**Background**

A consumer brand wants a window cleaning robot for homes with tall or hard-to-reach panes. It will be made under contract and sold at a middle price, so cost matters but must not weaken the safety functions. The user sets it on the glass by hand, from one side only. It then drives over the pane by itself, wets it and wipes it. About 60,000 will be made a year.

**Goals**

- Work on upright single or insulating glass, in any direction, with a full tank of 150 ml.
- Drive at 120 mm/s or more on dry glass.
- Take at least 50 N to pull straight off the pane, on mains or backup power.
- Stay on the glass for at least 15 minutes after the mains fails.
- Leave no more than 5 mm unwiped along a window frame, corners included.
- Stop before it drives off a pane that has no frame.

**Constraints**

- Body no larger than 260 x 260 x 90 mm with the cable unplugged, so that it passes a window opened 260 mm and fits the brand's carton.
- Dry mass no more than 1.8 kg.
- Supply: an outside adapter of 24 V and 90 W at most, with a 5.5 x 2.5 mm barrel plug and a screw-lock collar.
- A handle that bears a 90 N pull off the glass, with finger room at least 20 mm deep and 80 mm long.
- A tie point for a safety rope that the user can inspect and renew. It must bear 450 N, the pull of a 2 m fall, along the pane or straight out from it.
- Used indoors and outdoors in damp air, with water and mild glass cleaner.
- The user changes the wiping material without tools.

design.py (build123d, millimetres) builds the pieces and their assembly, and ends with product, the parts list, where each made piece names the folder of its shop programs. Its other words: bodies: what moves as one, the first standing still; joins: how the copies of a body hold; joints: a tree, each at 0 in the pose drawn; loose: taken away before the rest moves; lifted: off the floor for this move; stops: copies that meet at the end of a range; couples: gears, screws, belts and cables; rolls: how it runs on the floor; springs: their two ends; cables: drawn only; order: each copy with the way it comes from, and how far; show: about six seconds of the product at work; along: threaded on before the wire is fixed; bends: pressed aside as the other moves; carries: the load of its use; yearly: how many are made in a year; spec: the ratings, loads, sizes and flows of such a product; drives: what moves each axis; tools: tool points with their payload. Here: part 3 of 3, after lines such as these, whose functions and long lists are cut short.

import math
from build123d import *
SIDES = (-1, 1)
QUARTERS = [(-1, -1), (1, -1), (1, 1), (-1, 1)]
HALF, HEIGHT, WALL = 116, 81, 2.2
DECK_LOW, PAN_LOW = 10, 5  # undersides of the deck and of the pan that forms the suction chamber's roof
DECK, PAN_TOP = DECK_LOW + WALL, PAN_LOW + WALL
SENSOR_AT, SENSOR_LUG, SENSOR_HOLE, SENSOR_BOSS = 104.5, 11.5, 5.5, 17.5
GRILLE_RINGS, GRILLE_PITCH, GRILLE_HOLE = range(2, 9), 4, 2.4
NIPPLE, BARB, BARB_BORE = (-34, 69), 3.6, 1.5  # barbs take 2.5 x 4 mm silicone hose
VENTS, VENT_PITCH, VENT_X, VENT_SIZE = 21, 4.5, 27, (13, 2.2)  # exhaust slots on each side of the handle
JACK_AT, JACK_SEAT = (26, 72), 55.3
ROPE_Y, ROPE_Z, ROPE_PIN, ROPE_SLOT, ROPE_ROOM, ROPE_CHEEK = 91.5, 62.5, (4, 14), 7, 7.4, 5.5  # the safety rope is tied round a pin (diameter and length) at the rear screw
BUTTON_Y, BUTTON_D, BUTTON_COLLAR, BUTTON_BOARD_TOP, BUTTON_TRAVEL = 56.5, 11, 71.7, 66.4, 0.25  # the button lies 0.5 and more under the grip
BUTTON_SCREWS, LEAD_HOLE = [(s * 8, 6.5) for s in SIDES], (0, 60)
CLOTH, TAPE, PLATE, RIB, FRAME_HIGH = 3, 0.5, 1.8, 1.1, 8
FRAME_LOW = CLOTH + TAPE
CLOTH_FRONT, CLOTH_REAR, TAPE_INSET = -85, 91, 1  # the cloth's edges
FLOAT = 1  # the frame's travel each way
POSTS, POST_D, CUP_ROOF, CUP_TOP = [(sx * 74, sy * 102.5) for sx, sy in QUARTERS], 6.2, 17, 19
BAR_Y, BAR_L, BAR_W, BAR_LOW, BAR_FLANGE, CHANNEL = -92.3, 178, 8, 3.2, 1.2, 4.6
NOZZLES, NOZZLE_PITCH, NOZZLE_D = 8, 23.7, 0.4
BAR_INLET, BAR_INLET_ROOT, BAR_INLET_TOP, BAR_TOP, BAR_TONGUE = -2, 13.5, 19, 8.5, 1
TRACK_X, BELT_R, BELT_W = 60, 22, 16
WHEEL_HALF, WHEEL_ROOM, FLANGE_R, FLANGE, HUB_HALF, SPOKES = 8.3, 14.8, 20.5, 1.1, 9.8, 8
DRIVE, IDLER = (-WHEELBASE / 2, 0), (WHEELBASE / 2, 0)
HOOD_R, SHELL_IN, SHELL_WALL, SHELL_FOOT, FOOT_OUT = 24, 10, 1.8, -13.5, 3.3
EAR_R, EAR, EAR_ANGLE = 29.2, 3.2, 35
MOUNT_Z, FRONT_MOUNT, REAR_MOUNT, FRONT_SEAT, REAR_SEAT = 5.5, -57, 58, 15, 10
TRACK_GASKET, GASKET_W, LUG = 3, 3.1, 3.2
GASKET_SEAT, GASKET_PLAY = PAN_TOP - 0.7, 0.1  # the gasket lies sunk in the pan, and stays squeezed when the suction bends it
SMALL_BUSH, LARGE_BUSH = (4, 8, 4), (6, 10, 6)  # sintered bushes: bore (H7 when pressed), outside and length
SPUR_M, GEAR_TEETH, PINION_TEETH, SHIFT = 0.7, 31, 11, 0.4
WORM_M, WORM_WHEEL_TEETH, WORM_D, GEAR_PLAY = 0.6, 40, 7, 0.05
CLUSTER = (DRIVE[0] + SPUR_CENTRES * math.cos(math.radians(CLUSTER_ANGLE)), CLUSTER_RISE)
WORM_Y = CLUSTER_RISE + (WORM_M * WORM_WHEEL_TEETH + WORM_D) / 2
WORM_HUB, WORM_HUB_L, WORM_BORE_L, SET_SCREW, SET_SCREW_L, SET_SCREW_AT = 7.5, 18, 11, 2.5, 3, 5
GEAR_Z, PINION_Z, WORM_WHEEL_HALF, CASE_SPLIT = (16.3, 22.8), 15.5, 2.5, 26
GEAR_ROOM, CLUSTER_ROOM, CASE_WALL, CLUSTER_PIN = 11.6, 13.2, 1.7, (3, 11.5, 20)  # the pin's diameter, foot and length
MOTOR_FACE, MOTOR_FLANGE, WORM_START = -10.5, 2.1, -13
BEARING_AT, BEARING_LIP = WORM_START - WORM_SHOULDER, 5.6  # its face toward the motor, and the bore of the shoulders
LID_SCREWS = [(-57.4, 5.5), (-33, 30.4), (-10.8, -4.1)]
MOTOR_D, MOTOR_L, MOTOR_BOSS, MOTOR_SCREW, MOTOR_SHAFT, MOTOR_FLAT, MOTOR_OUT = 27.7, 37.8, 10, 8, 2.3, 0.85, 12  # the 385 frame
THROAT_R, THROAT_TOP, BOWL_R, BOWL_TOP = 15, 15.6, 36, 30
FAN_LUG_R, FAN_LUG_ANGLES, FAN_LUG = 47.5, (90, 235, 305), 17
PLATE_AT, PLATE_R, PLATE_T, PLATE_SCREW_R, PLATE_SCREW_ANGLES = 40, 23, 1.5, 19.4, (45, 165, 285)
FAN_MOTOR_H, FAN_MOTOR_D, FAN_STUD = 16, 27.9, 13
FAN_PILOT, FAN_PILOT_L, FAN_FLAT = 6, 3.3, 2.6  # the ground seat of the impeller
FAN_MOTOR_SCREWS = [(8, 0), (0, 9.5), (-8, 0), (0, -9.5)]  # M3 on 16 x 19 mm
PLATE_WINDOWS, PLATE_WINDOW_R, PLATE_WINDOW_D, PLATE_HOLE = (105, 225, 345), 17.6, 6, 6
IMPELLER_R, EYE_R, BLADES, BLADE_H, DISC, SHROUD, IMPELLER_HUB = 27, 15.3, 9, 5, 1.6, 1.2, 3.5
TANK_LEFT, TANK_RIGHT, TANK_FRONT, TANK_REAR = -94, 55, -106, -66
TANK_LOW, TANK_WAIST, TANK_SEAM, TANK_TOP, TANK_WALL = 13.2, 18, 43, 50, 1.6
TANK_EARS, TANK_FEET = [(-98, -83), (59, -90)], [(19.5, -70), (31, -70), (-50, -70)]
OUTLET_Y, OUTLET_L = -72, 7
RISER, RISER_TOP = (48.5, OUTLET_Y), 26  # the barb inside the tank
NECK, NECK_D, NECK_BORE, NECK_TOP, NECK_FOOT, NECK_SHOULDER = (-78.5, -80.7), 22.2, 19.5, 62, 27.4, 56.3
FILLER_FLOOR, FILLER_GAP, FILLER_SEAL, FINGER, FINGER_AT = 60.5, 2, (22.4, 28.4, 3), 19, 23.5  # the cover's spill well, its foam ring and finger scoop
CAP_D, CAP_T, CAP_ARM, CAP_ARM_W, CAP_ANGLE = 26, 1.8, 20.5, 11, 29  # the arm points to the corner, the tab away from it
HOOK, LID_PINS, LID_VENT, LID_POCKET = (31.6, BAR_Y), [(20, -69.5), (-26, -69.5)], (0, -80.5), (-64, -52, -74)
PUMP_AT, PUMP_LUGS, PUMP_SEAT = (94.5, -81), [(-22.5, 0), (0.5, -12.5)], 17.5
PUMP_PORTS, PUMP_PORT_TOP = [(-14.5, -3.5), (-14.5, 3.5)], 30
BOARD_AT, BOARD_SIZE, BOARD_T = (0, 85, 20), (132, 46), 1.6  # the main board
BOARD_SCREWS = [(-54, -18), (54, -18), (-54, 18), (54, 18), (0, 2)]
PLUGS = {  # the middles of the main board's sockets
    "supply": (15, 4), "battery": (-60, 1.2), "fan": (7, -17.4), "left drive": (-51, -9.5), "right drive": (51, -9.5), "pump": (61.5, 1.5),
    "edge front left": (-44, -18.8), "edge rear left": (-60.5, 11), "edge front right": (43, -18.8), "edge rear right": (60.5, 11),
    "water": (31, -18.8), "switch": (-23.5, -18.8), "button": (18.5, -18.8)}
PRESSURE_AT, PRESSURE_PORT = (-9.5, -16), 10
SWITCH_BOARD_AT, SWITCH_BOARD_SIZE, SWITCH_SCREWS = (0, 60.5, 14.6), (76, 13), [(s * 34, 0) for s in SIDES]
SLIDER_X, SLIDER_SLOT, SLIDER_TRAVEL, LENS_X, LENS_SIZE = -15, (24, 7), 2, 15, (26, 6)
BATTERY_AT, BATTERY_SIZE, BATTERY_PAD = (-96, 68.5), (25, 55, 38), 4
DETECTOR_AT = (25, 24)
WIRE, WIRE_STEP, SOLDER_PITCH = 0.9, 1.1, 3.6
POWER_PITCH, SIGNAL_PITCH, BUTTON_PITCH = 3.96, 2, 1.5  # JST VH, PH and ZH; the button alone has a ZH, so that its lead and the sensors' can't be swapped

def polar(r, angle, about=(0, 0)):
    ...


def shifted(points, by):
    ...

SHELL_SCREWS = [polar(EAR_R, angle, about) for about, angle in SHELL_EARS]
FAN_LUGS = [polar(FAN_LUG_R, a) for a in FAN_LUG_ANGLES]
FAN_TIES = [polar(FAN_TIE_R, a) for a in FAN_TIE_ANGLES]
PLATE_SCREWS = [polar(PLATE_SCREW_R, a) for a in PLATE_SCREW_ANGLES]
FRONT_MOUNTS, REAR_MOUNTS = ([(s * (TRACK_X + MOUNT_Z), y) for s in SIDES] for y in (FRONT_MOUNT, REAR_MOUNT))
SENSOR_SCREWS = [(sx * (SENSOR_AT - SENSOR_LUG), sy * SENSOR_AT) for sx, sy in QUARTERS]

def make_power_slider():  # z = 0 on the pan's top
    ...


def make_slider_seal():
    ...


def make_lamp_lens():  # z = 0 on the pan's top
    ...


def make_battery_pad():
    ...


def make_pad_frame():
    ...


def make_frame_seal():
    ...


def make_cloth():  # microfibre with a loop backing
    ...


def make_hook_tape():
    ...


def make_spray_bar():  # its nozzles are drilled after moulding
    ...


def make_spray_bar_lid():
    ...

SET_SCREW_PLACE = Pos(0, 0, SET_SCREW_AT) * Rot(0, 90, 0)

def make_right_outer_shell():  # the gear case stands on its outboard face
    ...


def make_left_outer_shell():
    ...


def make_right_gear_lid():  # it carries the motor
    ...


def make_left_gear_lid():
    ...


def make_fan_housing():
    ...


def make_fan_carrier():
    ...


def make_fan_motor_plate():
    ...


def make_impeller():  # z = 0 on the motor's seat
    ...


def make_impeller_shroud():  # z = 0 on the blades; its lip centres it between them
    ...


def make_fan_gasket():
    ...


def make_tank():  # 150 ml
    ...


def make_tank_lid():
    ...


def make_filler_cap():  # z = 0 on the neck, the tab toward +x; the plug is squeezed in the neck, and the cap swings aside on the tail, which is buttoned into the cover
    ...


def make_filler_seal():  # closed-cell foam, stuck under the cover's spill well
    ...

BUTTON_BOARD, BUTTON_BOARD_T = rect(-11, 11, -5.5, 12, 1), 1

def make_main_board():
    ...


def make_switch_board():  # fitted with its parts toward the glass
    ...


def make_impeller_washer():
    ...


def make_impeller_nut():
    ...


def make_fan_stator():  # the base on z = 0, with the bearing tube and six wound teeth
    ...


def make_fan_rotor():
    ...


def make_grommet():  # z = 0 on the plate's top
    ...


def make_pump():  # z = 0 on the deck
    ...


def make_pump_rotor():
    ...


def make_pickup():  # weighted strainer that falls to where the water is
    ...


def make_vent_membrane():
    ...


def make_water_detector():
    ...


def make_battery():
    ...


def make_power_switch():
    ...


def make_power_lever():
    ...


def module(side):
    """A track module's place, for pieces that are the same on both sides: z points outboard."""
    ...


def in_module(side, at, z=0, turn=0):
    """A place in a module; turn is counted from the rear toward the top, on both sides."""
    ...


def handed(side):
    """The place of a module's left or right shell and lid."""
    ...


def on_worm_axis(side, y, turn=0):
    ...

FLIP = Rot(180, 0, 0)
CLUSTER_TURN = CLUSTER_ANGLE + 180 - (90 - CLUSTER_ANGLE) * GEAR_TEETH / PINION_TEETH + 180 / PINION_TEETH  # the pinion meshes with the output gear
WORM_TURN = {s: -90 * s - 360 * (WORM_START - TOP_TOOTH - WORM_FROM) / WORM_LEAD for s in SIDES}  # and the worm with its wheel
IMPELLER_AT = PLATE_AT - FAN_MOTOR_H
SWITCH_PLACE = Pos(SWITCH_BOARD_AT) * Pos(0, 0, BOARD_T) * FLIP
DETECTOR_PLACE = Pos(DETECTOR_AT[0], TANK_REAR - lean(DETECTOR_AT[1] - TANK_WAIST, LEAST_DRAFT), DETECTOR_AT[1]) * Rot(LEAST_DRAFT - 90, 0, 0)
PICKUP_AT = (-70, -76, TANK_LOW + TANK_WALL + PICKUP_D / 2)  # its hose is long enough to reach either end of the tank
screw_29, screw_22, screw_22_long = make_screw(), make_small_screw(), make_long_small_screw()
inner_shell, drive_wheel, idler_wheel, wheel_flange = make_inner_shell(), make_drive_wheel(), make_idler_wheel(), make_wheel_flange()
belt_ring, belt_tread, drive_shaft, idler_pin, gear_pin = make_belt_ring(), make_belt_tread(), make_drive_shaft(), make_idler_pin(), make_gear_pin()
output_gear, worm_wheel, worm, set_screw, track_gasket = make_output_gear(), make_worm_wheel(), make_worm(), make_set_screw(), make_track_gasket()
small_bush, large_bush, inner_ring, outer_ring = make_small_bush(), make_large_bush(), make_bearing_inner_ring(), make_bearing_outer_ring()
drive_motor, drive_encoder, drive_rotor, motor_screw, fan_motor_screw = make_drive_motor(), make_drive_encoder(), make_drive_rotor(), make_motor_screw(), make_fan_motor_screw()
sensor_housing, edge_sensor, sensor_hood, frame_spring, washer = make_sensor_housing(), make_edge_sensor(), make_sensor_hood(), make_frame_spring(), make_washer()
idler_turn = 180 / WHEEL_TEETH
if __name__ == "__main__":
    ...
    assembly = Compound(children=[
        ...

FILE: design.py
        *[Pos(x, y + BUTTON_Y, BUTTON_BOARD_TOP - BUTTON_BOARD_T) * FLIP * screw_22 for x, y in BUTTON_SCREWS],  # Button board screw

        Location() * make_pad_frame(),  # Pad frame-1
        Location() * make_frame_seal(),  # Frame seal-1
        Pos(0, 0, CLOTH) * make_hook_tape(),  # Hook tape-1
        Location() * make_cloth(),  # Cloth-1
        Pos(0, BAR_Y) * make_spray_bar(),  # Spray bar-1
        Pos(0, BAR_Y) * make_spray_bar_lid(),  # Spray bar lid-1
        *[Pos(x, y, FRAME_HIGH) * frame_spring for x, y in POSTS],  # Frame spring
        *[Pos(x, y, CUP_TOP + FLOAT) * washer for x, y in POSTS],  # Frame washer
        *[Pos(x, y, CUP_TOP + FLOAT + 0.8) * screw_29 for x, y in POSTS],  # Frame screw

        *[module(s) * inner_shell for s in SIDES],  # Inner shell
        handed(-1) * make_left_outer_shell(),  # Left outer shell-1
        handed(1) * make_right_outer_shell(),  # Right outer shell-1
        handed(-1) * make_left_gear_lid(),  # Left gear lid-1
        handed(1) * make_right_gear_lid(),  # Right gear lid-1
        *[handed(s) * belt_ring for s in SIDES],  # Belt ring
        *[handed(s) * belt_tread for s in SIDES],  # Belt tread
        *[in_module(s, DRIVE, 0, 90) * Rot(0, 0, -90) * drive_wheel for s in SIDES],  # Drive wheel
        *[in_module(s, IDLER, 0, idler_turn) * idler_wheel for s in SIDES],  # Idler wheel
        *[in_module(s, at, WHEEL_HALF) * wheel_flange for s in SIDES for at in (DRIVE, IDLER)],  # Wheel flange
        *[in_module(s, DRIVE, 0, 90) * Rot(0, 0, -90) * drive_shaft for s in SIDES],  # Drive shaft
        *[in_module(s, IDLER, 0) * idler_pin for s in SIDES],  # Idler pin
        *[in_module(s, at, z) * small_bush for s in SIDES for at, z in ((DRIVE, -SHELL_IN - SMALL_BUSH[2]), (IDLER, -SHELL_IN - SMALL_BUSH[2]), (IDLER, SHELL_IN))],  # Small bush
        *[in_module(s, DRIVE, SHELL_IN) * large_bush for s in SIDES],  # Large bush
        *[in_module(s, DRIVE, 0, 90) * Rot(0, 0, -90) * output_gear for s in SIDES],  # Output gear
        *[in_module(s, CLUSTER, 0, CLUSTER_TURN) * worm_wheel for s in SIDES],  # Worm wheel
        *[in_module(s, CLUSTER, CLUSTER_PIN[1]) * gear_pin for s in SIDES],  # Gear pin
        *[on_worm_axis(s, WORM_START, WORM_TURN[s]) * worm for s in SIDES],  # Worm
        *[on_worm_axis(s, WORM_START, WORM_TURN[s]) * SET_SCREW_PLACE * Pos(0, 0, MOTOR_FLAT + SET_SCREW_L) * set_screw for s in SIDES],  # Worm set screw
        *[on_worm_axis(s, BEARING_AT) * inner_ring for s in SIDES],  # Worm bearing inner ring
        *[on_worm_axis(s, BEARING_AT) * outer_ring for s in SIDES],  # Worm bearing outer ring
        *[on_worm_axis(s, MOTOR_FACE) * drive_motor for s in SIDES],  # Drive motor
        *[on_worm_axis(s, MOTOR_FACE) * drive_encoder for s in SIDES],  # Drive encoder
        *[on_worm_axis(s, MOTOR_FACE, WORM_TURN[s]) * drive_rotor for s in SIDES],  # Drive rotor
        *[on_worm_axis(s, MOTOR_FACE - MOTOR_FLANGE) * Pos(k * MOTOR_SCREW, 0) * motor_screw for s in SIDES for k in SIDES],  # Motor screw

        *[in_module(s, at, CASE_SPLIT + CASE_WALL) * screw_22_long for s in SIDES for at in LID_SCREWS],  # Gear lid screw
        *[in_module(s, at, -EAR) * FLIP * screw_29 for s in SIDES for at in SHELL_SCREWS],  # Shell screw
        *[Pos(s * TRACK_X, 0, GASKET_SEAT) * track_gasket for s in SIDES],  # Track gasket
        *[Pos(x, y, FRONT_SEAT + LUG + 0.03) * screw_29 for x, y in FRONT_MOUNTS],  # Front track screw
        *[Pos(x, y, REAR_SEAT - WALL) * FLIP * screw_29 for x, y in REAR_MOUNTS],  # Rear track screw

        Pos(0, 0, PAN_TOP) * make_fan_gasket(),  # Fan gasket-1
        Location() * make_fan_housing(),  # Fan housing-1
        Location() * make_fan_carrier(),  # Fan carrier-1
        Pos(0, 0, PLATE_AT) * make_fan_motor_plate(),  # Fan motor plate-1
        Pos(*polar(PLATE_WINDOW_R, PLATE_WINDOWS[0]), PLATE_AT + PLATE_T) * make_grommet(),  # Grommet-1
        Pos(0, 0, PLATE_AT) * FLIP * make_fan_stator(),  # Fan stator-1
        Pos(0, 0, PLATE_AT) * FLIP * make_fan_rotor(),  # Fan rotor-1
        Pos(0, 0, IMPELLER_AT) * make_impeller(),  # Impeller-1
        Pos(0, 0, IMPELLER_AT - DISC - BLADE_H) * make_impeller_shroud(),  # Impeller shroud-1
        Pos(0, 0, IMPELLER_AT - IMPELLER_HUB) * FLIP * make_impeller_washer(),  # Impeller washer-1
        Pos(0, 0, IMPELLER_AT - IMPELLER_HUB - 1) * FLIP * make_impeller_nut(),  # Impeller nut-1
        *[Pos(x, y, PLATE_AT + PLATE_T) * fan_motor_screw for x, y in FAN_MOTOR_SCREWS],  # Fan motor screw
        *[Pos(x, y, PLATE_AT + PLATE_T) * screw_22 for x, y in PLATE_SCREWS],  # Motor plate screw
        *[Pos(x, y, BOWL_TOP - 2) * FLIP * screw_22_long for x, y in FAN_TIES],  # Carrier screw
        *[Pos(x, y, FAN_LUG + WALL) * screw_29 for x, y in FAN_LUGS],  # Fan screw

        Location() * make_tank(),  # Tank-1
        Location() * make_tank_lid(),  # Tank lid-1
        Location((*NECK, NECK_TOP), CAP_ANGLE) * make_filler_cap(),  # Filler cap-1
        Pos(*NECK, NECK_SHOULDER + FILLER_GAP - FILLER_SEAL[2]) * make_filler_seal(),  # Filler seal-1
        Pos(*LID_VENT, TANK_TOP + 2) * make_vent_membrane(),  # Vent membrane-1
        Pos(PICKUP_AT) * Rot(0, -90, 0) * make_pickup(),  # Pickup-1
        DETECTOR_PLACE * make_water_detector(),  # Water detector-1
        *[Pos(x, y, TANK_WAIST + 2) * screw_22 for x, y in TANK_EARS],  # Tank screw
        Pos(*PUMP_AT, DECK) * make_pump(),  # Pump-1
        Pos(*PUMP_AT, DECK) * make_pump_rotor(),  # Pump rotor-1
        *[Pos(x, y, PUMP_SEAT + 2) * screw_22 for x, y in shifted(PUMP_LUGS, PUMP_AT)],  # Pump screw

        *[Location((sx * SENSOR_AT, sy * SENSOR_AT, DECK), 90 - 90 * sx) * sensor_housing for sx, sy in QUARTERS],  # Sensor housing
        *[Pos(sx * SENSOR_AT, sy * SENSOR_AT, DECK) * edge_sensor for sx, sy in QUARTERS],  # Edge sensor
        *[Rot(0, 0, turn) * sensor_hood for turn in (180, 270)],  # Sensor hood
        *[Pos(x, y, SENSOR_BOSS + 1.8) * screw_22 for x, y in SENSOR_SCREWS],  # Sensor screw
        Pos(BOARD_AT) * make_main_board(),  # Main board-1
        *[Pos(x, y, BOARD_AT[2] + BOARD_T) * screw_22 for x, y in shifted(BOARD_SCREWS, BOARD_AT)],  # Main board screw
        SWITCH_PLACE * make_switch_board(),  # Switch board-1
        SWITCH_PLACE * Pos(SLIDER_X, 0, BOARD_T) * make_power_switch(),  # Power switch-1
        SWITCH_PLACE * Pos(SLIDER_X, 0, BOARD_T) * make_power_lever(),  # Power lever-1
        Pos(SLIDER_X - SLIDER_TRAVEL / 2, SWITCH_BOARD_AT[1], PAN_TOP) * make_power_slider(),  # Power slider-1
        Pos(SLIDER_X, SWITCH_BOARD_AT[1], PAN_TOP) * make_slider_seal(),  # Slider seal-1
        Pos(LENS_X, SWITCH_BOARD_AT[1], PAN_TOP) * make_lamp_lens(),  # Lamp lens-1
        *[Pos(x, y, SWITCH_BOARD_AT[2] + BOARD_T) * screw_22 for x, y in shifted(SWITCH_SCREWS, SWITCH_BOARD_AT)],  # Switch board screw
        Pos(*BATTERY_AT, DECK) * make_battery(),  # Battery-1
        Pos(*BATTERY_AT, DECK + BATTERY_SIZE[2]) * make_battery_pad(),  # Battery pad-1
    ])


def copies(name, *numbers):
    return [f"{name}-{n}" for n in numbers]


def lead(d, finish, corners, last="body"):
    """A cable or hose along corners, bent at three diameters' radius."""
    points = [Vector(p) for p in corners]
    ways = [(b - a).normalized() for a, b in zip(points, points[1:])]
    through = [(points[0], ways[0])]
    for point, come, go in zip(points[1:], ways, ways[1:]):
        reach = 3.05 * d * math.tan(math.radians(come.get_angle(go)) / 2)
        through += [(point - come * reach, come), (point + go * reach, go)]
    through.append((points[-1], ways[-1]))
    through = [stop for stop, following in zip(through, through[1:]) if (following[0] - stop[0]).dot(stop[1]) > 0.5] + through[-1:]
    return {"d": d, "finish": finish, "through": [["body" if k < len(through) - 1 else last, [round(v, 2) for v in p], [round(v, 3) for v in way]] for k, (p, way) in enumerate(through)]}


def to_plug(name, high, by=(0, 0)):
    """The last two corners of a lead: above its socket on the main board, and in it."""
    x, y, _ = Vector(PLUGS[name]) + Vector(BOARD_AT) + Vector(by)
    return [(x, y, high), (x, y, BOARD_AT[2] + BOARD_T)]


def wires(colours, corners):
    """Thin wires side by side. corners(k) is the way of the wire that lies k places off the middle."""
    return [lead(WIRE, f"{colour} plastic", corners(n - (len(colours) - 1) / 2)) for n, colour in enumerate(colours)]


def stacked(k, *corners):
    return [(x, y, z + k * WIRE_STEP) for x, y, z in corners]


def to_pin(k, name, high, row=(1, 0), pitch=SIGNAL_PITCH):
    """Down from the stack into the wire's own pin of a socket."""
    return to_plug(name, high + k * WIRE_STEP, Vector(row) * pitch * k)


def rising(k, x, y, low, high):
    return [(x + k * WIRE_STEP, y, low), (x + k * WIRE_STEP, y, high + k * WIRE_STEP)]


def side_wires(hand, side):
    """To one side's drive motor and its two edge sensors."""
    motor, pod, top = side * (MOTOR_X - 9.5), side * SENSOR_AT, DECK + 9.3
    along_wall = [(side * x, y, z) for x, y, z in ((108, -92, 30), (108, -50, 30), (96, -20, 18), (96, 10, 18), (79.5, 30, 18), (79.5, 58, 34))]
    return [
        *wires(["red", "white", "blue", "black", "green", "yellow"], lambda k: stacked(k, (motor, MOTOR_FACE + MOTOR_L + 7, MOTOR_Z), (motor, 62, MOTOR_Z)) + to_pin(k, f"{hand} drive", MOTOR_Z, (side, 0))),
        *wires(SENSOR_WIRES, lambda k: rising(k, pod, -SENSOR_AT, top, 30) + stacked(k, *along_wall) + to_pin(k, f"edge front {hand}", 34)),
        *wires(SENSOR_WIRES, lambda k: rising(k, pod, SENSOR_AT, top, 35) + stacked(k, (side * 75, SENSOR_AT, 35)) + to_pin(k, f"edge rear {hand}", 35)),
    ]


def made(folder, material, finish):
    return {"folder": folder, "material": material, "finish": finish}


def bought(name, material, finish, grams, **more):
    return {"bought": name, "material": material, "finish": finish, "grams": grams, **more}


def thread(d, pitch, start, end, male=False):
    return {"male": male, "d": d, "pitch": pitch, "from": start, "to": end}


def put(names, way=None, travel=60):
    names = [names] if isinstance(names, str) else names
    return {"put": names, "from": list(way), "travel": travel} if way else {"put": names}


def group(name, *steps):
    return {"group": name, "steps": list(steps)}


ABOVE, BELOW = (0, 0, 1), (0, 0, -1)
HANDS = [("left", 1, -1), ("right", 2, 1)]  # name, number of the copy, side


def track_steps(hand, n, side):
    out, inward, name = (side, 0, 0), (-side, 0, 0), hand.title()
    three = range(3 * n - 2, 3 * n + 1)
    return [
        group(f"{hand} drive wheel", put(f"Drive wheel-{n}"), put(f"Drive shaft-{n}", out, 40)),
        group(f"{hand} idler wheel", put(f"Idler wheel-{n}"), put(f"Idler pin-{n}", out, 40)),
        group(f"{hand} belt", put(f"Belt ring-{n}"), {"put": [f"Belt tread-{n}"], "in_place": "poured"}),  # injected over the ring
        group(f"{hand} case", put(f"{name} outer shell-1"), put([f"Large bush-{n}", f"Small bush-{3 * n}"], inward, 20), put(f"Gear pin-{n}", out, 25)),
        group(f"{hand} motor", put([f"Drive motor-{n}", f"Drive encoder-{n}", f"Drive rotor-{n}"]), put(f"Worm-{n}", (0, -1, 0), 15),
              put(f"Worm set screw-{n}", [round(v, 4) for v in Plane(on_worm_axis(side, 0, WORM_TURN[side])).x_dir], 8), put([f"Worm bearing inner ring-{n}", f"Worm bearing outer ring-{n}"], (0, -1, 0), 15)),
        group(f"{hand} lid", put(f"{name} gear lid-1"), put(f"@{hand} motor", (0, 1, 0), 50), put(copies("Motor screw", 2 * n - 1, 2 * n), (0, -1, 0), 50)),
        group(f"{hand} track", put(f"Inner shell-{n}"), put(copies("Small bush", 3 * n - 2, 3 * n - 1), out, 20), put(f"@{hand} drive wheel", out, 25), put(f"@{hand} idler wheel", out, 25),
              put(f"@{hand} belt", out, 35), put(copies("Wheel flange", 2 * n - 1, 2 * n), out, 25), put(f"@{hand} case", out, 30), put(copies("Shell screw", *three), inward, 25),
              put(f"Output gear-{n}", out, 20), put(f"Worm wheel-{n}", out, 20), put(f"@{hand} lid", out, 25), put(copies("Gear lid screw", *three), out, 20)),
    ]


DRIVE_MOTOR = "brushed DC motor 385, 24 V, 9000 rpm, 8 mN m, with Hall encoder"
FAN_MOTOR = "brushless outrunner fan motor 28 x 16, 4 poles, 1950 rpm/V, 12 to 24 V, 60 W, 25000 rpm, pilot 6 with flat, stud M5"
PUMP = "DC motor 5 V 1 W with diaphragm water pump head, 150 ml/min, 1 bar, and anti-drip valve"
SOCKET = "DC barrel socket for a screw-lock plug, panel 5.5 x 2.5, M12, 24 V 5 A"
START_SWITCH, POWER_SWITCH = "tactile switch 6 x 6 x 5, surface mount, 3.5 N", "slide switch SPDT, 8.6 x 4.4, 2 mm travel, lever 2"
CLEAR_PC, SMOKED_PC, DARK, GREY, TEAL = "clear", "#505050 clear", "black plastic", "#7e7f81 plastic", "#1f8486 plastic"
HOSE, MOTOR_Z, MOTOR_X = "clear", BELT_R + WORM_Y, TRACK_X + CASE_SPLIT
SENSOR_WIRES = ["red", "white", "black"]
PORT_OUT, PORT_IN = shifted(PUMP_PORTS, PUMP_AT)
PRESSURE_TOP = (PRESSURE_AT[0] + BOARD_AT[0], PRESSURE_AT[1] + BOARD_AT[1])

product = {
    "name": "Window cleaning robot",
    "yearly": 60000,
    "pieces": {
        "Chassis": made("chassis", "PC", CLEAR_PC),
        "Cover": made("cover", "PC", CLEAR_PC),
        "Handle well": made("handle_well", "PC-ABS", DARK),
        "Handle": made("handle", "PA6-GF30", "#d9dadb plastic"),
        "Handle liner": made("handle_liner", "ABS", "#d9dadb plastic"),
        "Start button": made("start_button", "acetal (POM)", "#8a8d90 plastic"),
        "Sensor housing": made("sensor_housing", "ABS", DARK),
        "Sensor hood": made("sensor_hood", "ABS", DARK),
        "Power slider": made("power_slider", "ABS", "#97999b plastic"),
        "Slider seal": made("slider_seal", "foam", "grey foam"),
        "Lamp lens": made("lamp_lens", "PC", CLEAR_PC),
        "Battery pad": made("battery_pad", "foam", "grey foam"),
        "Pad frame": made("pad_frame", "PC", SMOKED_PC),
        "Frame seal": made("frame_seal", "rubber EPDM", "#7e7f81 rubber"),
        "Frame spring": made("frame_spring", "stainless steel 304", "stainless steel"),
        "Hook tape": made("hook_tape", "fabric", "#858688 fabric"),
        "Cloth": made("cloth", "fabric", "#858688 fabric"),
        "Spray bar": made("spray_bar", "PC", "#bdb9b6 plastic"),
        "Spray bar lid": made("spray_bar_lid", "PC", "#bdb9b6 plastic"),
        "Inner shell": made("inner_shell", "PC-ABS", "#2e2f31 plastic"),
        "Left outer shell": made("left_outer_shell", "PC-ABS", "#2e2f31 plastic"),
        "Right outer shell": made("right_outer_shell", "PC-ABS", "#2e2f31 plastic"),
        "Left gear lid": made("left_gear_lid", "zinc", "#2e2f31 paint"),
        "Right gear lid": made("right_gear_lid", "zinc", "#2e2f31 paint"),
        "Belt ring": made("belt_ring", "TPE", "#55565a plastic"),
        "Belt tread": made("belt_tread", "TPU", "#77787a plastic"),
        "Drive wheel": made("drive_wheel", "acetal (POM)", "#3c3d3f plastic"),
        "Idler wheel": made("idler_wheel", "acetal (POM)", "#3c3d3f plastic"),
        "Wheel flange": made("wheel_flange", "acetal (POM)", "#3c3d3f plastic"),
        "Drive shaft": made("drive_shaft", "stainless steel 303", "stainless steel"),
        "Idler pin": made("idler_pin", "stainless steel 303", "stainless steel"),
        "Output gear": made("output_gear", "alloy steel 42CrMo4", "steel"),
        "Worm wheel": made("worm_wheel", "acetal (POM)", "white plastic"),
        "Worm": made("worm", "brass C360", "brass"),
        "Track gasket": made("track_gasket", "foam", "black foam"),
        "Fan gasket": made("fan_gasket", "foam", "#929395 foam"),
        "Fan housing": made("fan_housing", "PC-ABS", GREY),
        "Fan carrier": made("fan_carrier", "PC-ABS", GREY),
        "Fan motor plate": made("fan_motor_plate", "galvanised steel DX51D", "zinc steel"),
        "Impeller": made("impeller", "PA6-GF30", "#4a4b4d plastic"),
        "Impeller shroud": made("impeller_shroud", "PA6-GF30", "#4a4b4d plastic"),
        "Tank": made("tank", "ABS", TEAL),
        "Tank lid": made("tank_lid", "ABS", TEAL),
        "Filler cap": made("filler_cap", "silicone", "#1f5a60 rubber"),
        "Filler seal": made("filler_seal", "foam", "black foam"),
        "Main board": made("main_board", "FR4", "black"),
        "Switch board": made("switch_board", "FR4", "black"),
        "Button board": made("button_board", "FR4", "black"),
        "Drive motor": bought(DRIVE_MOTOR, "steel", "zinc steel", 75, threads=[thread(2.5, 0.45, [s * MOTOR_SCREW, 0, 0], [s * MOTOR_SCREW, 0, -3]) for s in SIDES]),
        "Drive encoder": bought(DRIVE_MOTOR, "FR4", "#1d4a2c plastic", 3),
        "Drive rotor": bought(DRIVE_MOTOR, "steel", "steel", 3.5),
        "Fan stator": bought(FAN_MOTOR, "copper on silicon steel", "copper", 18, threads=[thread(3, 0.5, [x, y, 0], [x, y, 3.6]) for x, y in FAN_MOTOR_SCREWS]),
        "Fan rotor": bought(FAN_MOTOR, "aluminium and steel", "grey anodised", 14, threads=[thread(5, 0.8, [0, 0, FAN_MOTOR_H + FAN_PILOT_L], [0, 0, FAN_MOTOR_H + FAN_STUD], True)]),
        "Grommet": bought("rubber grommet for a 6 mm hole, 6 x 4, 1.5 mm panel", "rubber", "black rubber", 0.23, flexible=True),
        "Pump": bought(PUMP, "ABS and steel", "#c4c4c4 plastic", 30),
        "Pump rotor": bought(PUMP, "stainless steel", "stainless steel", 6),
        "Pickup": bought("weighted pickup strainer 10 x 14 with barb for 2.5 mm hose", "stainless steel", "stainless steel", 8),
        "Vent membrane": bought("adhesive PTFE vent patch 5 mm", "PTFE on acrylic adhesive", "white plastic", 0.01),
        "Water detector": bought("capacitive liquid level sensor 20 x 12, 3.3 V", "ABS", "black plastic", 1.5),
        "Edge sensor": bought("laser reflex sensor 7 x 7, 3.3 V, switching output", "ABS", "#3a3b3d plastic", 1),
        "Battery": bought("lithium polymer battery pack 14.8 V 800 mAh, 10 C, with balancing protection board and 10 k thermistor, 55 x 38 x 25", "lithium polymer", "#77797c plastic", 96),
        "Socket body": bought(SOCKET, "pa6, glass-filled", "black plastic", 2.4, threads=[thread(12, 1, [0, 0, -14], [0, 0, 0], True)]),
        "Socket contacts": bought(SOCKET, "brass, nickel-plated", "nickel", 0.55),
        "Socket nut": bought(SOCKET, "brass, nickel-plated", "nickel", 2.1, threads=[thread(12, 1, [0, 0, -6.3], [0, 0, -2])]),
        "Start switch": bought(START_SWITCH, "pa6", "black plastic", 0.25),
        "Start plunger": bought(START_SWITCH, "pom", "grey plastic", 0.03),
        "Power switch": bought(POWER_SWITCH, "zinc steel", "zinc steel", 0.37),
        "Power lever": bought(POWER_SWITCH, "pom", "black plastic", 0.04),
        "Small bush": bought("sintered bronze bush 4 x 8 x 4", "sintered bronze", "bronze", 1),
        "Large bush": bought("sintered bronze bush 6 x 10 x 6", "sintered bronze", "bronze", 2),
        "Worm bearing inner ring": {"bought": "BEARING 683"},
        "Worm bearing outer ring": {"bought": "BEARING 683"},
        "Frame washer": bought("large or penny washer ISO7093 M3, 9 x 0.8, zinc steel", "mild steel", "zinc steel", 0.35),
        "Gear pin": {"bought": f"ISO2338 {CLUSTER_PIN[0]}x{CLUSTER_PIN[2]}"},
        "Rope pin": {"bought": f"ISO2338 {ROPE_PIN[0]}x{ROPE_PIN[1]}", "material": "stainless steel 303", "finish": "stainless steel"},
        "Impeller washer": {"bought": "ISO7089 M5"},
        "Impeller nut": {"bought": "ISO7040 M5"},
        # The three kinds of machine screw are fitted with thread locker
        "Worm set screw": {"bought": f"ISO4026 M{SET_SCREW}x{SET_SCREW_L}"},
        "Motor screw": {"bought": "ISO4762 M2.5x5"},
        "Fan motor screw": {"bought": "ISO7045 M3x5"},
        **{f"{name} screw": {"bought": "TAPPING 2.9x9.5"} for name in ("Handle", "Frame", "Shell", "Front track", "Fan")},
        **{f"{name} screw": {"bought": "TAPPING 2.9x9.5", "material": "stainless steel 304", "finish": "stainless steel"} for name in ("Cover", "Rear track")},  # on the wet side
        **{f"{name} screw": {"bought": "TAPPING 2.2x9.5"} for name in ("Gear lid", "Carrier")},
        **{f"{name} screw": {"bought": "TAPPING 2.2x6.5"} for name in ("Button board", "Motor plate", "Tank", "Pump", "Sensor", "Main board", "Switch board")},
    },
    "bodies": {
        "body": ["Chassis-1"],
        "pad": ["Pad frame-1", "Hook tape-1", "Spray bar-1", "Spray bar lid-1", *copies("Frame washer", 1, 2, 3, 4), *copies("Frame screw", 1, 2, 3, 4)],
        "cloth": ["Cloth-1"],
        **{f"{hand} drive wheel": [f"Drive wheel-{n}", f"Wheel flange-{2 * n - 1}", f"Drive shaft-{n}", f"Output gear-{n}"] for hand, n, _ in HANDS},
        **{f"{hand} idler wheel": [f"Idler wheel-{n}", f"Wheel flange-{2 * n}", f"Idler pin-{n}"] for hand, n, _ in HANDS},
        **{f"{hand} gear cluster": [f"Worm wheel-{n}"] for hand, n, _ in HANDS},
        **{f"{hand} worm": [f"Drive rotor-{n}", f"Worm-{n}", f"Worm set screw-{n}", f"Worm bearing inner ring-{n}"] for hand, n, _ in HANDS},
        "impeller": ["Fan rotor-1", "Impeller-1", "Impeller shroud-1", "Impeller washer-1", "Impeller nut-1"],
        "pump rotor": ["Pump rotor-1"],
        "button": ["Start plunger-1", "Start button-1"],
        "slider": ["Power lever-1", "Power slider-1"],
    },
    "joins": [
        *[join for hand, n, _ in HANDS for join in [
            [f"Belt tread-{n}", f"Belt ring-{n}", "overmould"], [f"Drive wheel-{n}", f"Drive shaft-{n}", "press"], [f"Output gear-{n}", f"Drive shaft-{n}", "glue"],
            [f"Idler wheel-{n}", f"Idler pin-{n}", "press"], [f"Wheel flange-{2 * n - 1}", f"Drive wheel-{n}", "weld"], [f"Wheel flange-{2 * n}", f"Idler wheel-{n}", "weld"],
            *[[bush, f"Inner shell-{n}", "press"] for bush in copies("Small bush", 3 * n - 2, 3 * n - 1)],
            *[[part, f"{hand.title()} outer shell-1", "press"] for part in (f"Small bush-{3 * n}", f"Large bush-{n}", f"Gear pin-{n}")],
            [f"Worm bearing inner ring-{n}", f"Worm-{n}", "press"],  # with retaining compound
            [f"Track gasket-{n}", "Chassis-1", "glue"], [f"Sensor hood-{n}", "Chassis-1", "glue"]]],
        ["Impeller shroud-1", "Impeller-1", "weld"], ["Tank lid-1", "Tank-1", "weld"], ["Spray bar lid-1", "Spray bar-1", "weld"], ["Spray bar-1", "Pad frame-1", "weld"],
        ["Impeller-1", "Fan rotor-1", "press"], ["Handle liner-1", "Handle-1", "press"], ["Filler seal-1", "Cover-1", "glue"], ["Rope pin-1", "Handle well-1", "press"],
        ["Filler cap-1", "Tank lid-1", "press"], ["Vent membrane-1", "Tank lid-1", "glue"], ["Water detector-1", "Tank-1", "glue"],
        ["Hook tape-1", "Pad frame-1", "glue"], ["Fan gasket-1", "Chassis-1", "glue"], ["Frame seal-1", "Chassis-1", "glue"], ["Battery pad-1", "Battery-1", "glue"], ["Lamp lens-1", "Chassis-1", "weld"],
        ["Slider seal-1", "Chassis-1", "glue"], ["Grommet-1", "Fan motor plate-1", "snap"],
        ["Start switch-1", "Button board-1", "solder"], ["Power switch-1", "Switch board-1", "solder"],
        ["Start button-1", "Start plunger-1", "press"], ["Power slider-1", "Power lever-1", "press"],
    ],
    "joints": [
        *[joint for hand, _, side in HANDS for joint in [
            {"name": f"{hand} track", "type": "hinge", "on": "body", "moves": f"{hand} drive wheel", "at": [side * TRACK_X, DRIVE[0], BELT_R], "axis": [1, 0, 0]},
            {"name": f"{hand} idler", "type": "hinge", "on": "body", "moves": f"{hand} idler wheel", "at": [side * TRACK_X, IDLER[0], BELT_R], "axis": [1, 0, 0]},
            {"name": f"{hand} worm wheel", "type": "hinge", "on": "body", "moves": f"{hand} gear cluster", "at": [side * MOTOR_X, CLUSTER[0], BELT_R + CLUSTER[1]], "axis": [1, 0, 0]},
            {"name": f"{hand} motor", "type": "hinge", "on": "body", "moves": f"{hand} worm", "at": [side * MOTOR_X, MOTOR_FACE, MOTOR_Z], "axis": [0, -1, 0]}]],
        {"name": "fan", "type": "hinge", "on": "body", "moves": "impeller", "at": [0, 0, PLATE_AT - 6], "axis": [0, 0, -1]},
        {"name": "pump", "type": "hinge", "on": "body", "moves": "pump rotor", "at": [*PUMP_AT, 30], "axis": [0, 0, 1]},
        {"name": "pad float", "type": "slide", "on": "body", "moves": "pad", "at": [*POSTS[0], CUP_TOP - 1], "axis": [0, 0, 1], "range": [-FLOAT, FLOAT], "lifted": True},  # it drops only off the glass
        {"name": "cloth", "type": "slide", "on": "pad", "moves": "cloth", "at": [0, CLOTH_FRONT + 10, CLOTH], "axis": [0, 0, -1], "range": [0, 20], "loose": True},  # it is peeled off its hook tape
        {"name": "start", "type": "slide", "on": "body", "moves": "button", "at": [0, BUTTON_Y, BUTTON_BOARD_TOP + 3], "axis": [0, 0, -1], "range": [0, BUTTON_TRAVEL]},
        {"name": "power", "type": "slide", "on": "body", "moves": "slider", "at": [SLIDER_X, SWITCH_BOARD_AT[1], PAN_TOP + 3], "axis": [1, 0, 0], "range": [0, SLIDER_TRAVEL]},
    ],
    "stops": [{"joint": "pad float", "at": -FLOAT, "between": ["Frame washer-1", "Chassis-1"]}, {"joint": "pad float", "at": FLOAT, "between": ["Pad frame-1", "Chassis-1"]}],
    "couples": [couple for hand, n, _ in HANDS for couple in [
        {"follows": f"{hand} idler", "drive": f"{hand} track", "between": [f"Idler wheel-{n}", f"Drive wheel-{n}"], "belt": f"Belt ring-{n}"},
        {"follows": f"{hand} worm wheel", "drive": f"{hand} track", "ratio": -GEAR_TEETH / PINION_TEETH, "between": [f"Worm wheel-{n}", f"Output gear-{n}"]},
        {"follows": f"{hand} motor", "drive": f"{hand} worm wheel", "ratio": -WORM_WHEEL_TEETH, "between": [f"Worm-{n}", f"Worm wheel-{n}"]}]],
    "springs": [{"copy": f"Frame spring-{n}", "from": ["pad", [x, y, FRAME_HIGH]], "to": ["body", [x, y, CUP_ROOF]]} for n, (x, y) in enumerate(POSTS, 1)],
    "bends": [["Frame seal-1", "Pad frame-1"]],
    "rolls": {"along": [0, -1, 0], "wheels": [[f"{hand} track", f"Drive wheel-{n}"] for hand, n, _ in HANDS]},  # it is the treads round these wheels that touch the glass
    "drives": [
        # 8 mN m at 7,500 rpm through 113 to 1 at 42 % (the greased worm at a friction of 0.09 passes 47 %, spur stage and bushes 90 %); the bridges limit the current to 0.5 A.
        # Climbing full asks 0.22 to 0.28 N m of each: 17 N of weight and the drag of the cloth, which is pressed with 12 N, at the belt's pitch radius
        *[{"joint": f"{hand} track", "by": [f"Drive motor-{n}", f"Drive rotor-{n}"], "rated": 0.38, "peak": 0.5, "speed": 400, "brake": False} for hand, n, _ in HANDS],
        {"joint": "fan", "by": ["Fan stator-1", "Fan rotor-1"], "rated": 0.018, "peak": 0.025, "speed": 150000},
        {"joint": "pump", "by": ["Pump-1", "Pump rotor-1"], "rated": 0.001, "peak": 0.003, "speed": 24000},
    ],
    "tools": [{"on": "Tank-1", "at": [-20, -85, 30], "payload_kg": 0.15}],

    # Supply: 24 V, 3.75 A from the outside adapter, through the socket, a 5 A fuse and a diode to the rail VM.
    # Battery: 14.8 V, with a 6.3 A fuse. A switching charger fills it at 0.43 A to 16.8 V and then stops; the pack's thermistor bars it when cold or hot.
    # The power slider turns on a MOSFET that joins the battery to VM through a diode; switched off, the battery feeds only the sleeping charger, 25 microamperes.
    # When the adapter fails, VM falls to the battery's voltage. The fan is wound to give 2,000 Pa from 12 V, and runs on alone at 26 to 33 W for 21 to 27 minutes, or 17 to 21 with an aged pack.
    # The adapter feeds the charger (0.33 A, paused while the drives draw more than 0.76 A together) and the rail VM: fan (2.5 A, three wires), two H-bridges (0.38 A each, six wires each, with the Hall encoders) and the 5 V converter (0.1 A).
    # The fan's bridges bear 8 A, where its phases take 3.7 A, 5.1 A at peak; a controller of their own commutates them, at 833 Hz.
    # Rail 5 V, 1 A, stepped down from VM and enabled by the power slider: pump (0.2 A, by a MOSFET).
    # Rail 3.3 V, 0.2 A: both controllers, gyroscope, pressure sensor, radio and buzzer; edge sensors, water detector, lamps and start button have plugs.
    # The start button stops tracks and pump at once; only a long press stops the fan. The tracks start only under suction.
    # At rest the bridges short the motors, which with the worms' 4.9 degrees of lead holds the tracks, so there are no brakes.
    # The leads of socket and button have service loops: they are plugged in through the cover's opening while the well is held 60 mm above it.
    "cables": [
        *[lead(1.6, colour, [(JACK_AT[0], JACK_AT[1] + tag, JACK_SEAT - 18.5), (JACK_AT[0], JACK_AT[1] + tag, 31), (x, JACK_AT[1] + tag + 8, 31), (x, y, 42), *to_plug("supply", 42, (pin, 0))])
          for colour, tag, pin, x, y in (("red plastic", 0, POWER_PITCH / 2, 72, 102), ("black plastic", 4, -POWER_PITCH / 2, 69, 99))],
        *[lead(d, colour, [(BATTERY_AT[0] + BATTERY_SIZE[0] / 2, BOARD_AT[1] + PLUGS["battery"][1] + k * POWER_PITCH, 41), *to_plug("battery", 41, (0, k * POWER_PITCH))])
          for d, colour, k in ((1.6, "red plastic", 1), (1.2, "white plastic", 0), (1.6, "black plastic", -1))],
        *[lead(1.2, colour, [(*polar(r, PLATE_WINDOWS[0] - math.degrees(1.2 * k / r)), z) for r, z in ((12.8, 37), (PLATE_WINDOW_R + 0.3, 37), (PLATE_WINDOW_R + 0.3, 45.2))] + to_plug("fan", 45.2, (POWER_PITCH * k, 0)))
          for colour, k in (("yellow plastic", -1), ("red plastic", 0), ("blue plastic", 1))],
        *[wire for hand, _, side in HANDS for wire in side_wires(hand, side)],
        *wires(["red", "black"], lambda k: rising(k, PUMP_AT[0] + 4.5, PUMP_AT[1], 45, 58.5) + stacked(k, (97, -40, 58.5), (97, 45, 58.5)) + to_pin(k, "pump", 52, (0, 1))),
        *wires(SENSOR_WIRES, lambda k: stacked(k, (DETECTOR_AT[0] + 7, TANK_REAR + 2.9, 27), (DETECTOR_AT[0] + 7, -56, 27), (42, -40, 34), (42, 45, 34)) + to_pin(k, "water", 34)),
        *wires(["orange", "yellow", "red", "white", "blue"], lambda k: [(PLUGS["switch"][0] + k * SOLDER_PITCH, 55.8, z) for z in (SWITCH_BOARD_AT[2] + BOARD_T, 34)] + to_plug("switch", 34, (SIGNAL_PITCH * k, 0))),
        *wires(["white", "green", "black"], lambda k: [(k * SOLDER_PITCH, BUTTON_Y + 10, z) for z in (BUTTON_BOARD_TOP - BUTTON_BOARD_T, 61)] + rising(k, *LEAD_HOLE, 61, 40)
               + stacked(k, (-30, 58, 40), (-30, 48, 37), (18.5, 48, 37)) + to_pin(k, "button", 36, pitch=BUTTON_PITCH)),
        # Silicone hoses: chamber to pressure sensor, pickup to riser, tank to pump, pump to spray bar. Each is pushed 5 mm onto its barbs but drawn from their tips
        lead(4, HOSE, [(*NIPPLE, 15), (*NIPPLE, 46), (*PRESSURE_TOP, 46), (*PRESSURE_TOP, BOARD_AT[2] + BOARD_T + PRESSURE_PORT)]),
        lead(3.5, HOSE, [PICKUP_AT, (-45, *PICKUP_AT[1:]), (15, -74, 38), (*RISER, 38), (*RISER, RISER_TOP)]),
        lead(4, HOSE, [(TANK_RIGHT + OUTLET_L, OUTLET_Y, TANK_WAIST), (TANK_RIGHT + OUTLET_L + 2, OUTLET_Y, TANK_WAIST), (74, -68.5, TANK_WAIST), (103.6, -68.5, TANK_WAIST), (103.6, -68.5, 53), (*PORT_IN, 53), (*PORT_IN, PUMP_PORT_TOP)]),
        lead(4, HOSE, [(*PORT_OUT, PUMP_PORT_TOP), (*PORT_OUT, TANK_TOP + 2.2), (50, BAR_Y, TANK_TOP + 2.2), (BAR_INLET, BAR_Y, TANK_TOP + 2.2), (BAR_INLET, BAR_Y, BAR_INLET_TOP)], "pad"),
    ],
    "order": [
        *[step for hand in HANDS for step in track_steps(*hand)],
        group("fan motor", put(["Fan stator-1", "Fan rotor-1"]), put("Fan motor plate-1", ABOVE, 10), put("Grommet-1", ABOVE, 10), put(copies("Fan motor screw", 1, 2, 3, 4), ABOVE, 10)),
        group("impeller", put("Impeller-1"), put("Impeller shroud-1", BELOW, 10)),
        group("fan", put("Fan carrier-1"), put("@fan motor", ABOVE, 40), put(copies("Motor plate screw", 1, 2, 3), ABOVE, 15), put("@impeller", BELOW, 20), put("Impeller washer-1", BELOW, 15), put("Impeller nut-1", BELOW, 15),
              put("Fan housing-1", BELOW, 25), put(copies("Carrier screw", 1, 2, 3), BELOW, 35)),
        group("spray bar", put("Spray bar-1"), put("Spray bar lid-1", ABOVE, 10)),
        group("pad frame", put("Pad frame-1"), put("@spray bar", ABOVE, 20), put(copies("Frame spring", 1, 2, 3, 4), ABOVE, 20)),
        group("tank", put("Tank-1"), put("Pickup-1", ABOVE, 35), put("Tank lid-1", ABOVE, 10), put("Vent membrane-1", ABOVE, 15), put("Water detector-1", (0, 1, 0), 10)),
        group("switch board", put("Switch board-1"), put(["Power switch-1", "Power lever-1"], BELOW, 10), put("Power slider-1", BELOW, 10)),
        group("button board", put("Button board-1"), put(["Start switch-1", "Start plunger-1"], ABOVE, 10), put("Start button-1", ABOVE, 10)),
        group("handle", put("Handle-1"), put("@button board", BELOW, 30), put(copies("Button board screw", 1, 2), BELOW, 25), put("Handle liner-1", BELOW, 35)),
        group("cover", put("Cover-1"), put("Filler seal-1", BELOW, 20)),
        group("well", put("Handle well-1"), put("Rope pin-1", BELOW, 20), put(["Socket body-1", "Socket contacts-1"], ABOVE, 35), put("Socket nut-1", BELOW, 20), put("@handle", ABOVE, 30), put(copies("Handle screw", 1, 2, 3, 4), BELOW, 25)),
        put("Chassis-1"),
        put([*copies("Track gasket", 1, 2), "Fan gasket-1", "Slider seal-1", "Lamp lens-1"], ABOVE),
        put("@left track", ABOVE), put("@right track", ABOVE), put(copies("Front track screw", 1, 2), ABOVE), put(copies("Rear track screw", 1, 2), BELOW, 25),
        put("@fan", ABOVE), put(copies("Fan screw", 1, 2, 3), ABOVE),
        put(copies("Sensor hood", 1, 2), BELOW, 15), put(copies("Edge sensor", 1, 2, 3, 4), ABOVE), put(copies("Sensor housing", 1, 2, 3, 4), ABOVE), put(copies("Sensor screw", 1, 2, 3, 4), ABOVE),
        put("Frame seal-1", BELOW, 15), put("@pad frame", BELOW, 25), put(copies("Frame washer", 1, 2, 3, 4), ABOVE), put(copies("Frame screw", 1, 2, 3, 4), ABOVE),
        put("@tank", ABOVE), put(copies("Tank screw", 1, 2), ABOVE), put(["Pump-1", "Pump rotor-1"], ABOVE), put(copies("Pump screw", 1, 2), ABOVE),
        put("@switch board", ABOVE), put(copies("Switch board screw", 1, 2), ABOVE), put("Main board-1", ABOVE), put(copies("Main board screw", 1, 2, 3, 4, 5), ABOVE),
        put("Battery-1", ABOVE), put("Battery pad-1", ABOVE),
        put("@cover", ABOVE, 30), put("@well", ABOVE, 40), put(copies("Cover screw", 1, 2, 3, 4), BELOW), put("Filler cap-1", ABOVE, 25),
        put("Hook tape-1", BELOW, 10), put("Cloth-1", BELOW, 10),
    ],
    "show": [
        {"move": {"power": SLIDER_TRAVEL}, "seconds": 0.3},
        {"move": {"start": BUTTON_TRAVEL}, "seconds": 0.2},
        {"move": {"start": 0, "fan": 1440, "pad float": 0.5}, "seconds": 0.8},
        {"move": {"roll": 270, "fan": 7200, "pump": 2880}, "seconds": 2.4, "steady": True},
        {"move": {"roll": 0, "fan": 12960, "pump": 5760}, "seconds": 2.4, "steady": True},
    ],
    "carries": [{"on": ["Handle-1"], "newtons": 90, "way": [0, 0, 1]}],  # pulled off the glass against its suction
    "spec": {"size": [2 * HALF, 2 * HALF, HEIGHT], "grams": 1630, "volts": 24, "watts": 90,
             "flows": [{"of": "water", "bar": 1, "in": [BAR_INLET, BAR_Y, BAR_INLET_TOP - 1], "out": [NOZZLE_PITCH / 2, BAR_Y, BAR_LOW + 0.4], "bore": NOZZLE_D},
                       {"of": "air", "in": [0, GRILLE_RINGS[0] * GRILLE_PITCH, PAN_LOW + 1], "out": [VENT_X, 0, 52.5], "bore": 2}],
             "loads": [{"on": "Pad frame-1", "newtons": 30, "way": [0, 0, -1], "at": [0, CLOTH_REAR - 3, FRAME_LOW]},  # the cloth is peeled off its hook tape
                       # the safety rope catches a fall of 2 m: along the pane, or straight out from it
                       *[{"on": "Rope pin-1", "newtons": 450, "way": way, "at": at} for way, at in (
                           ([0, 1, 0], [0, ROPE_Y - ROPE_PIN[0] / 2, ROPE_Z]), ([0, 0, 1], [0, ROPE_Y, ROPE_Z - ROPE_PIN[0] / 2]))]]},
}
